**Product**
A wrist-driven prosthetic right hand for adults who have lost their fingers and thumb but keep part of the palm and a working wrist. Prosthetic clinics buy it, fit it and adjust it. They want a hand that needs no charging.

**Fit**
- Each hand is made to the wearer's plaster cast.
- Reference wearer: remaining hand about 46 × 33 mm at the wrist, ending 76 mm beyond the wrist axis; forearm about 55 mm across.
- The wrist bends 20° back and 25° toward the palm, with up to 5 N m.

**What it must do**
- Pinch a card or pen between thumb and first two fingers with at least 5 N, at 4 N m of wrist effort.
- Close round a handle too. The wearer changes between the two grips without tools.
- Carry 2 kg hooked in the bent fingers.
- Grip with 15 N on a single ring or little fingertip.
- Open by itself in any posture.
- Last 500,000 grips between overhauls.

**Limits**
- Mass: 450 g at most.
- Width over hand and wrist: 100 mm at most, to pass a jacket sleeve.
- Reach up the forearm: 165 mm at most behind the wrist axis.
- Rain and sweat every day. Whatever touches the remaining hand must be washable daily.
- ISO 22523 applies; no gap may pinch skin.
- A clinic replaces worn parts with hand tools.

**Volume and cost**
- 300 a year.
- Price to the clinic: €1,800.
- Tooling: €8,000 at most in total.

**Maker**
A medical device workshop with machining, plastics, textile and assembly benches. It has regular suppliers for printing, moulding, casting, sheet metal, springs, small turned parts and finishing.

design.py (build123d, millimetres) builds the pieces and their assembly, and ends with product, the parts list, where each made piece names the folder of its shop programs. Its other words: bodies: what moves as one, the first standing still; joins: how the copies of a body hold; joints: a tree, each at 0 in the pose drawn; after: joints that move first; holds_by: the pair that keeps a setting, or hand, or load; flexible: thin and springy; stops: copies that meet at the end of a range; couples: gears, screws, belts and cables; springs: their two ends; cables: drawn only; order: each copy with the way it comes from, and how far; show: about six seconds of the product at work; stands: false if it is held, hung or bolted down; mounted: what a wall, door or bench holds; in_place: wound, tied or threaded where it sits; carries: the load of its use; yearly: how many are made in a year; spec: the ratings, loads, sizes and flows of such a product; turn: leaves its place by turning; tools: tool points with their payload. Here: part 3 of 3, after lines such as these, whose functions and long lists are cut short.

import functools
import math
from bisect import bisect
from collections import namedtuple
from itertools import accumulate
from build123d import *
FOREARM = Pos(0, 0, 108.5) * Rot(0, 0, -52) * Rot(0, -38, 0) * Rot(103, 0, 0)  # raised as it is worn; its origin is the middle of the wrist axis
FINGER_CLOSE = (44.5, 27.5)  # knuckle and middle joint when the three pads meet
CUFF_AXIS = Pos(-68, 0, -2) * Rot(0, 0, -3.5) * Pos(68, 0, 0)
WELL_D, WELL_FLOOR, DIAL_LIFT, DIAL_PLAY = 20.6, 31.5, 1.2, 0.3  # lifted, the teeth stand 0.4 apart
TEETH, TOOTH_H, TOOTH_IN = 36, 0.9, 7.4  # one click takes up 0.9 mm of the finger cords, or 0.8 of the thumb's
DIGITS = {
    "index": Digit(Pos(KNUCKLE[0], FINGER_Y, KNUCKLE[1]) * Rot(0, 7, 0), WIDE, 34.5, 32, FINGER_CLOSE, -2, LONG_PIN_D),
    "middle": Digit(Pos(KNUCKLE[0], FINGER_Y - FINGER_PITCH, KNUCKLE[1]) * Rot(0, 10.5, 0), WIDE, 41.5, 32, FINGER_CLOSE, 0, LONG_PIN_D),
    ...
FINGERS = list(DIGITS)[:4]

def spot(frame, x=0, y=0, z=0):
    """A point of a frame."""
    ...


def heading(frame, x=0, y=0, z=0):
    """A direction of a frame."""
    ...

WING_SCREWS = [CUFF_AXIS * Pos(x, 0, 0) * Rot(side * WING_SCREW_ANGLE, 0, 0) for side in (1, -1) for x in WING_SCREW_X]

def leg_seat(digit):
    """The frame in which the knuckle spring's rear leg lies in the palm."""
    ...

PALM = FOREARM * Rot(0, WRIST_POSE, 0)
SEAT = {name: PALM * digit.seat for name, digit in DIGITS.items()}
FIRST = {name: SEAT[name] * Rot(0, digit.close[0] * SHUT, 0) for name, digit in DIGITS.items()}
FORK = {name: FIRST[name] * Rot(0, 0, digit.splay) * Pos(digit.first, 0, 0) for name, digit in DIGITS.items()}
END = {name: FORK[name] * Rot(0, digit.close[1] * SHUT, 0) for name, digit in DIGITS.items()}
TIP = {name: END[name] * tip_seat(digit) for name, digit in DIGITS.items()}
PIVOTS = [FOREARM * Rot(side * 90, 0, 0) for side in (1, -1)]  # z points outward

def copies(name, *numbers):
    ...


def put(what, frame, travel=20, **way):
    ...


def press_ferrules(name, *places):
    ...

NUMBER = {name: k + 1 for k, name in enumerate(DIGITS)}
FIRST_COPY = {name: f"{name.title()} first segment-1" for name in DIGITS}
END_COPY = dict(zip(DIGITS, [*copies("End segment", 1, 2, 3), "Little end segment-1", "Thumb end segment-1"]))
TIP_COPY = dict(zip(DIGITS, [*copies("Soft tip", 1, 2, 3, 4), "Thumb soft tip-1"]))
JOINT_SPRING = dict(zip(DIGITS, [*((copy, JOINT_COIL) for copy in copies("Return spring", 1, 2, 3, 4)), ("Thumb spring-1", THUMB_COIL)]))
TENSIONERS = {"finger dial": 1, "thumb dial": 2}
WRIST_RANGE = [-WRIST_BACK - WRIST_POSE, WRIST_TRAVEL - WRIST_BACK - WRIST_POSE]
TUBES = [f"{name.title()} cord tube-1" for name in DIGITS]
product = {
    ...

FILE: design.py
    # The cords are drawn in with a wire needle: through the eyelets and onto the spools before the cover goes on, and through the hand last of all.
    # Each is then laid round its bollard with the washer lifted, set to its length, clamped and knotted.
    # The straps are sewn to the housing before the cuff is in the needle's way.
    "order": [
        *[{"group": name, "steps": [{"put": [f"Spool-{k}"]}, put(f"Spool insert-{k}", FOREARM, z=1)]} for name, k in TENSIONERS.items()],
        *[{"group": f"strap {k}", "steps": [{"put": [f"Strap-{k}"]}, put(f"Hook tab-{k}", FOREARM * CUFF_AXIS, 35, x=1)]} for k in (1, 2)],
        {"group": "tensioner", "steps": [
            {"put": ["Housing-1"]}, put(copies("Eyelet", 1, 2), FOREARM, x=1), *[put(f"Wrist nut-{k + 1}", pivot, 10, z=-1) for k, pivot in enumerate(PIVOTS)],
            *[put(what, FOREARM, z=1) for what in (copies("Cover insert", 1, 2, 3, 4), "@finger dial", "@thumb dial", copies("Dial spring", 1, 2), "Tensioner cover-1",
                                                   copies("Cover screw", 1, 2, 3, 4), copies("Knob", 1, 2), copies("Knob screw", 1, 2))],
            {"put": ["@strap 1", "@strap 2"], "in_place": "threaded"}]},
        *[{"group": f"spring {k}", "steps": [{"put": [JOINT_SPRING[name][0]]}, put(f"Spring sleeve-{k}", END[name], y=1)]} for name, k in NUMBER.items()],
        *[{"group": f"{name} end", "steps": [{"put": [END_COPY[name]]}, *press_ferrules(name, 5), *[put(f"Clamp {part}-{k}", END[name], z=-1) for part in ("insert", "washer", "screw")],
                                             put(TIP_COPY[name], TIP[name], 25, x=1), put(f"@spring {k}", END[name], x=-1)]} for name, k in NUMBER.items()],
        *[{"group": name, "steps": [{"put": [FIRST_COPY[name]]}, *press_ferrules(name, 3, 4), put(f"@{name} end", FORK[name], x=1), put(f"Middle pin-{k}", FORK[name], y=1),
                                    put(f"Knuckle spring-{k}", FIRST[name], x=-1)]} for name, k in NUMBER.items()],
        {"group": "hand", "steps": [
            {"put": ["Palm-1"]}, *[put(f"Wrist bush-{k + 1}", pivot, z=1) for k, pivot in enumerate(PIVOTS)],
            # Each tube is pushed in from the wrist, along its bed, until it meets the knuckle's ferrule; the entry's ferrule follows it.
            *[step for name in DIGITS for step in press_ferrules(name, 2)], {"put": TUBES, "in_place": "threaded"}, *[step for name in DIGITS for step in press_ferrules(name, 1)],
            *[put(what, PALM, 100, x=-1) for what in (copies("Socket insert", 1, 2, 3), "Stump socket-1", copies("Socket screw", 1, 2, 3), "Socket liner-1")],
            # The long pin is pressed on by one wall as each finger is put in, so only one is ever held against its spring
            *[put(f"@{name}", PALM * leg_seat(name), 30, x=1) for name in ("index", "middle", "ring")], put("Knuckle pin-1", SEAT["index"], 70, y=1),
            put("@little", PALM * leg_seat("little"), 30, x=1), put("Base pin-1", SEAT["little"], 30, y=-1),
            put("@thumb", SEAT["thumb"], 30, x=1), put("Thumb pin-1", SEAT["thumb"], 30, y=-1)]},
        {"put": ["Cuff-1"]}, {"put": ["Sleeve nut-7"], "path": [heading(FOREARM, z=-1) * 10, heading(FOREARM, x=1) * 20]},
        put("@tensioner", FOREARM, 50, z=1), put("Arch screw-1", FOREARM, z=1),
        *[step for k in (1, 4) for wing in [FOREARM * WING_SCREWS[k]] for step in (
            {"put": copies("Sleeve nut", k, k + 1, k + 2), "path": [heading(wing, z=-1) * 20, heading(wing, x=-1) * 130]},
            put(copies("Wing screw", k, k + 1, k + 2), wing, z=1))],
        *[put(part, FOREARM * CUFF_AXIS, 130, x=-1) for part in ("Wrist pad-1", "Liner-1", "Tongue-1")],
        put("@hand", PALM, 40, x=1), put(copies("Thrust washer", 1, 2), PALM, 25, x=-1, z=-1),
        *[put(part, pivot, z=1) for k, pivot in enumerate(PIVOTS) for part in (f"Thrust washer-{k + 3}", f"Wrist screw-{k + 1}")],
    ],
    "show": [
        {"move": {"wrist": WRIST_RANGE[0]}, "seconds": 0.8},
        {"move": {f"{name}.slide": DIAL_LIFT for name in TENSIONERS}, "seconds": 0.2},
        {"move": {f"{name}.turn": -3 * 360 / TEETH for name in TENSIONERS}, "seconds": 0.6},
        {"move": {f"{name}.slide": 0 for name in TENSIONERS}, "seconds": 0.2},
        {"move": {"wrist": WRIST_RANGE[1]}, "seconds": 1.6}, {"move": {"wrist": WRIST_RANGE[0]}, "seconds": 1.2},
        {"move": {"wrist": WRIST_RANGE[1]}, "seconds": 0.5}, {"move": {"wrist": 0}, "seconds": 0.9},
    ],
    "tools": [{"on": "Palm-1", "at": spot(PALM, 90, 0, -12), "payload_kg": 2}],
    "carries": [{"on": [FIRST_COPY[name] for name in FINGERS], "newtons": 20}],
    "stands": False,
    "mounted": ["Cuff-1"],  # strapped to the wearer's forearm
    "spec": {"grams": 380,
             "work": [{"drive": "wrist", "by": "hand", "out": "index knuckle", "travel": FINGER_CLOSE[0], "newtons": 440}],
             "loads": [{"joint": "wrist", "newton_metres": 5},  # the wearer's full effort: 160 N in the cords
                       *[{"joint": f"{name} {joint}", "newton_metres": torque} for name in ("ring", "little") for joint, torque in (("knuckle", 1.1), ("joint", 0.6))]]},  # 15 N on a fingertip
}
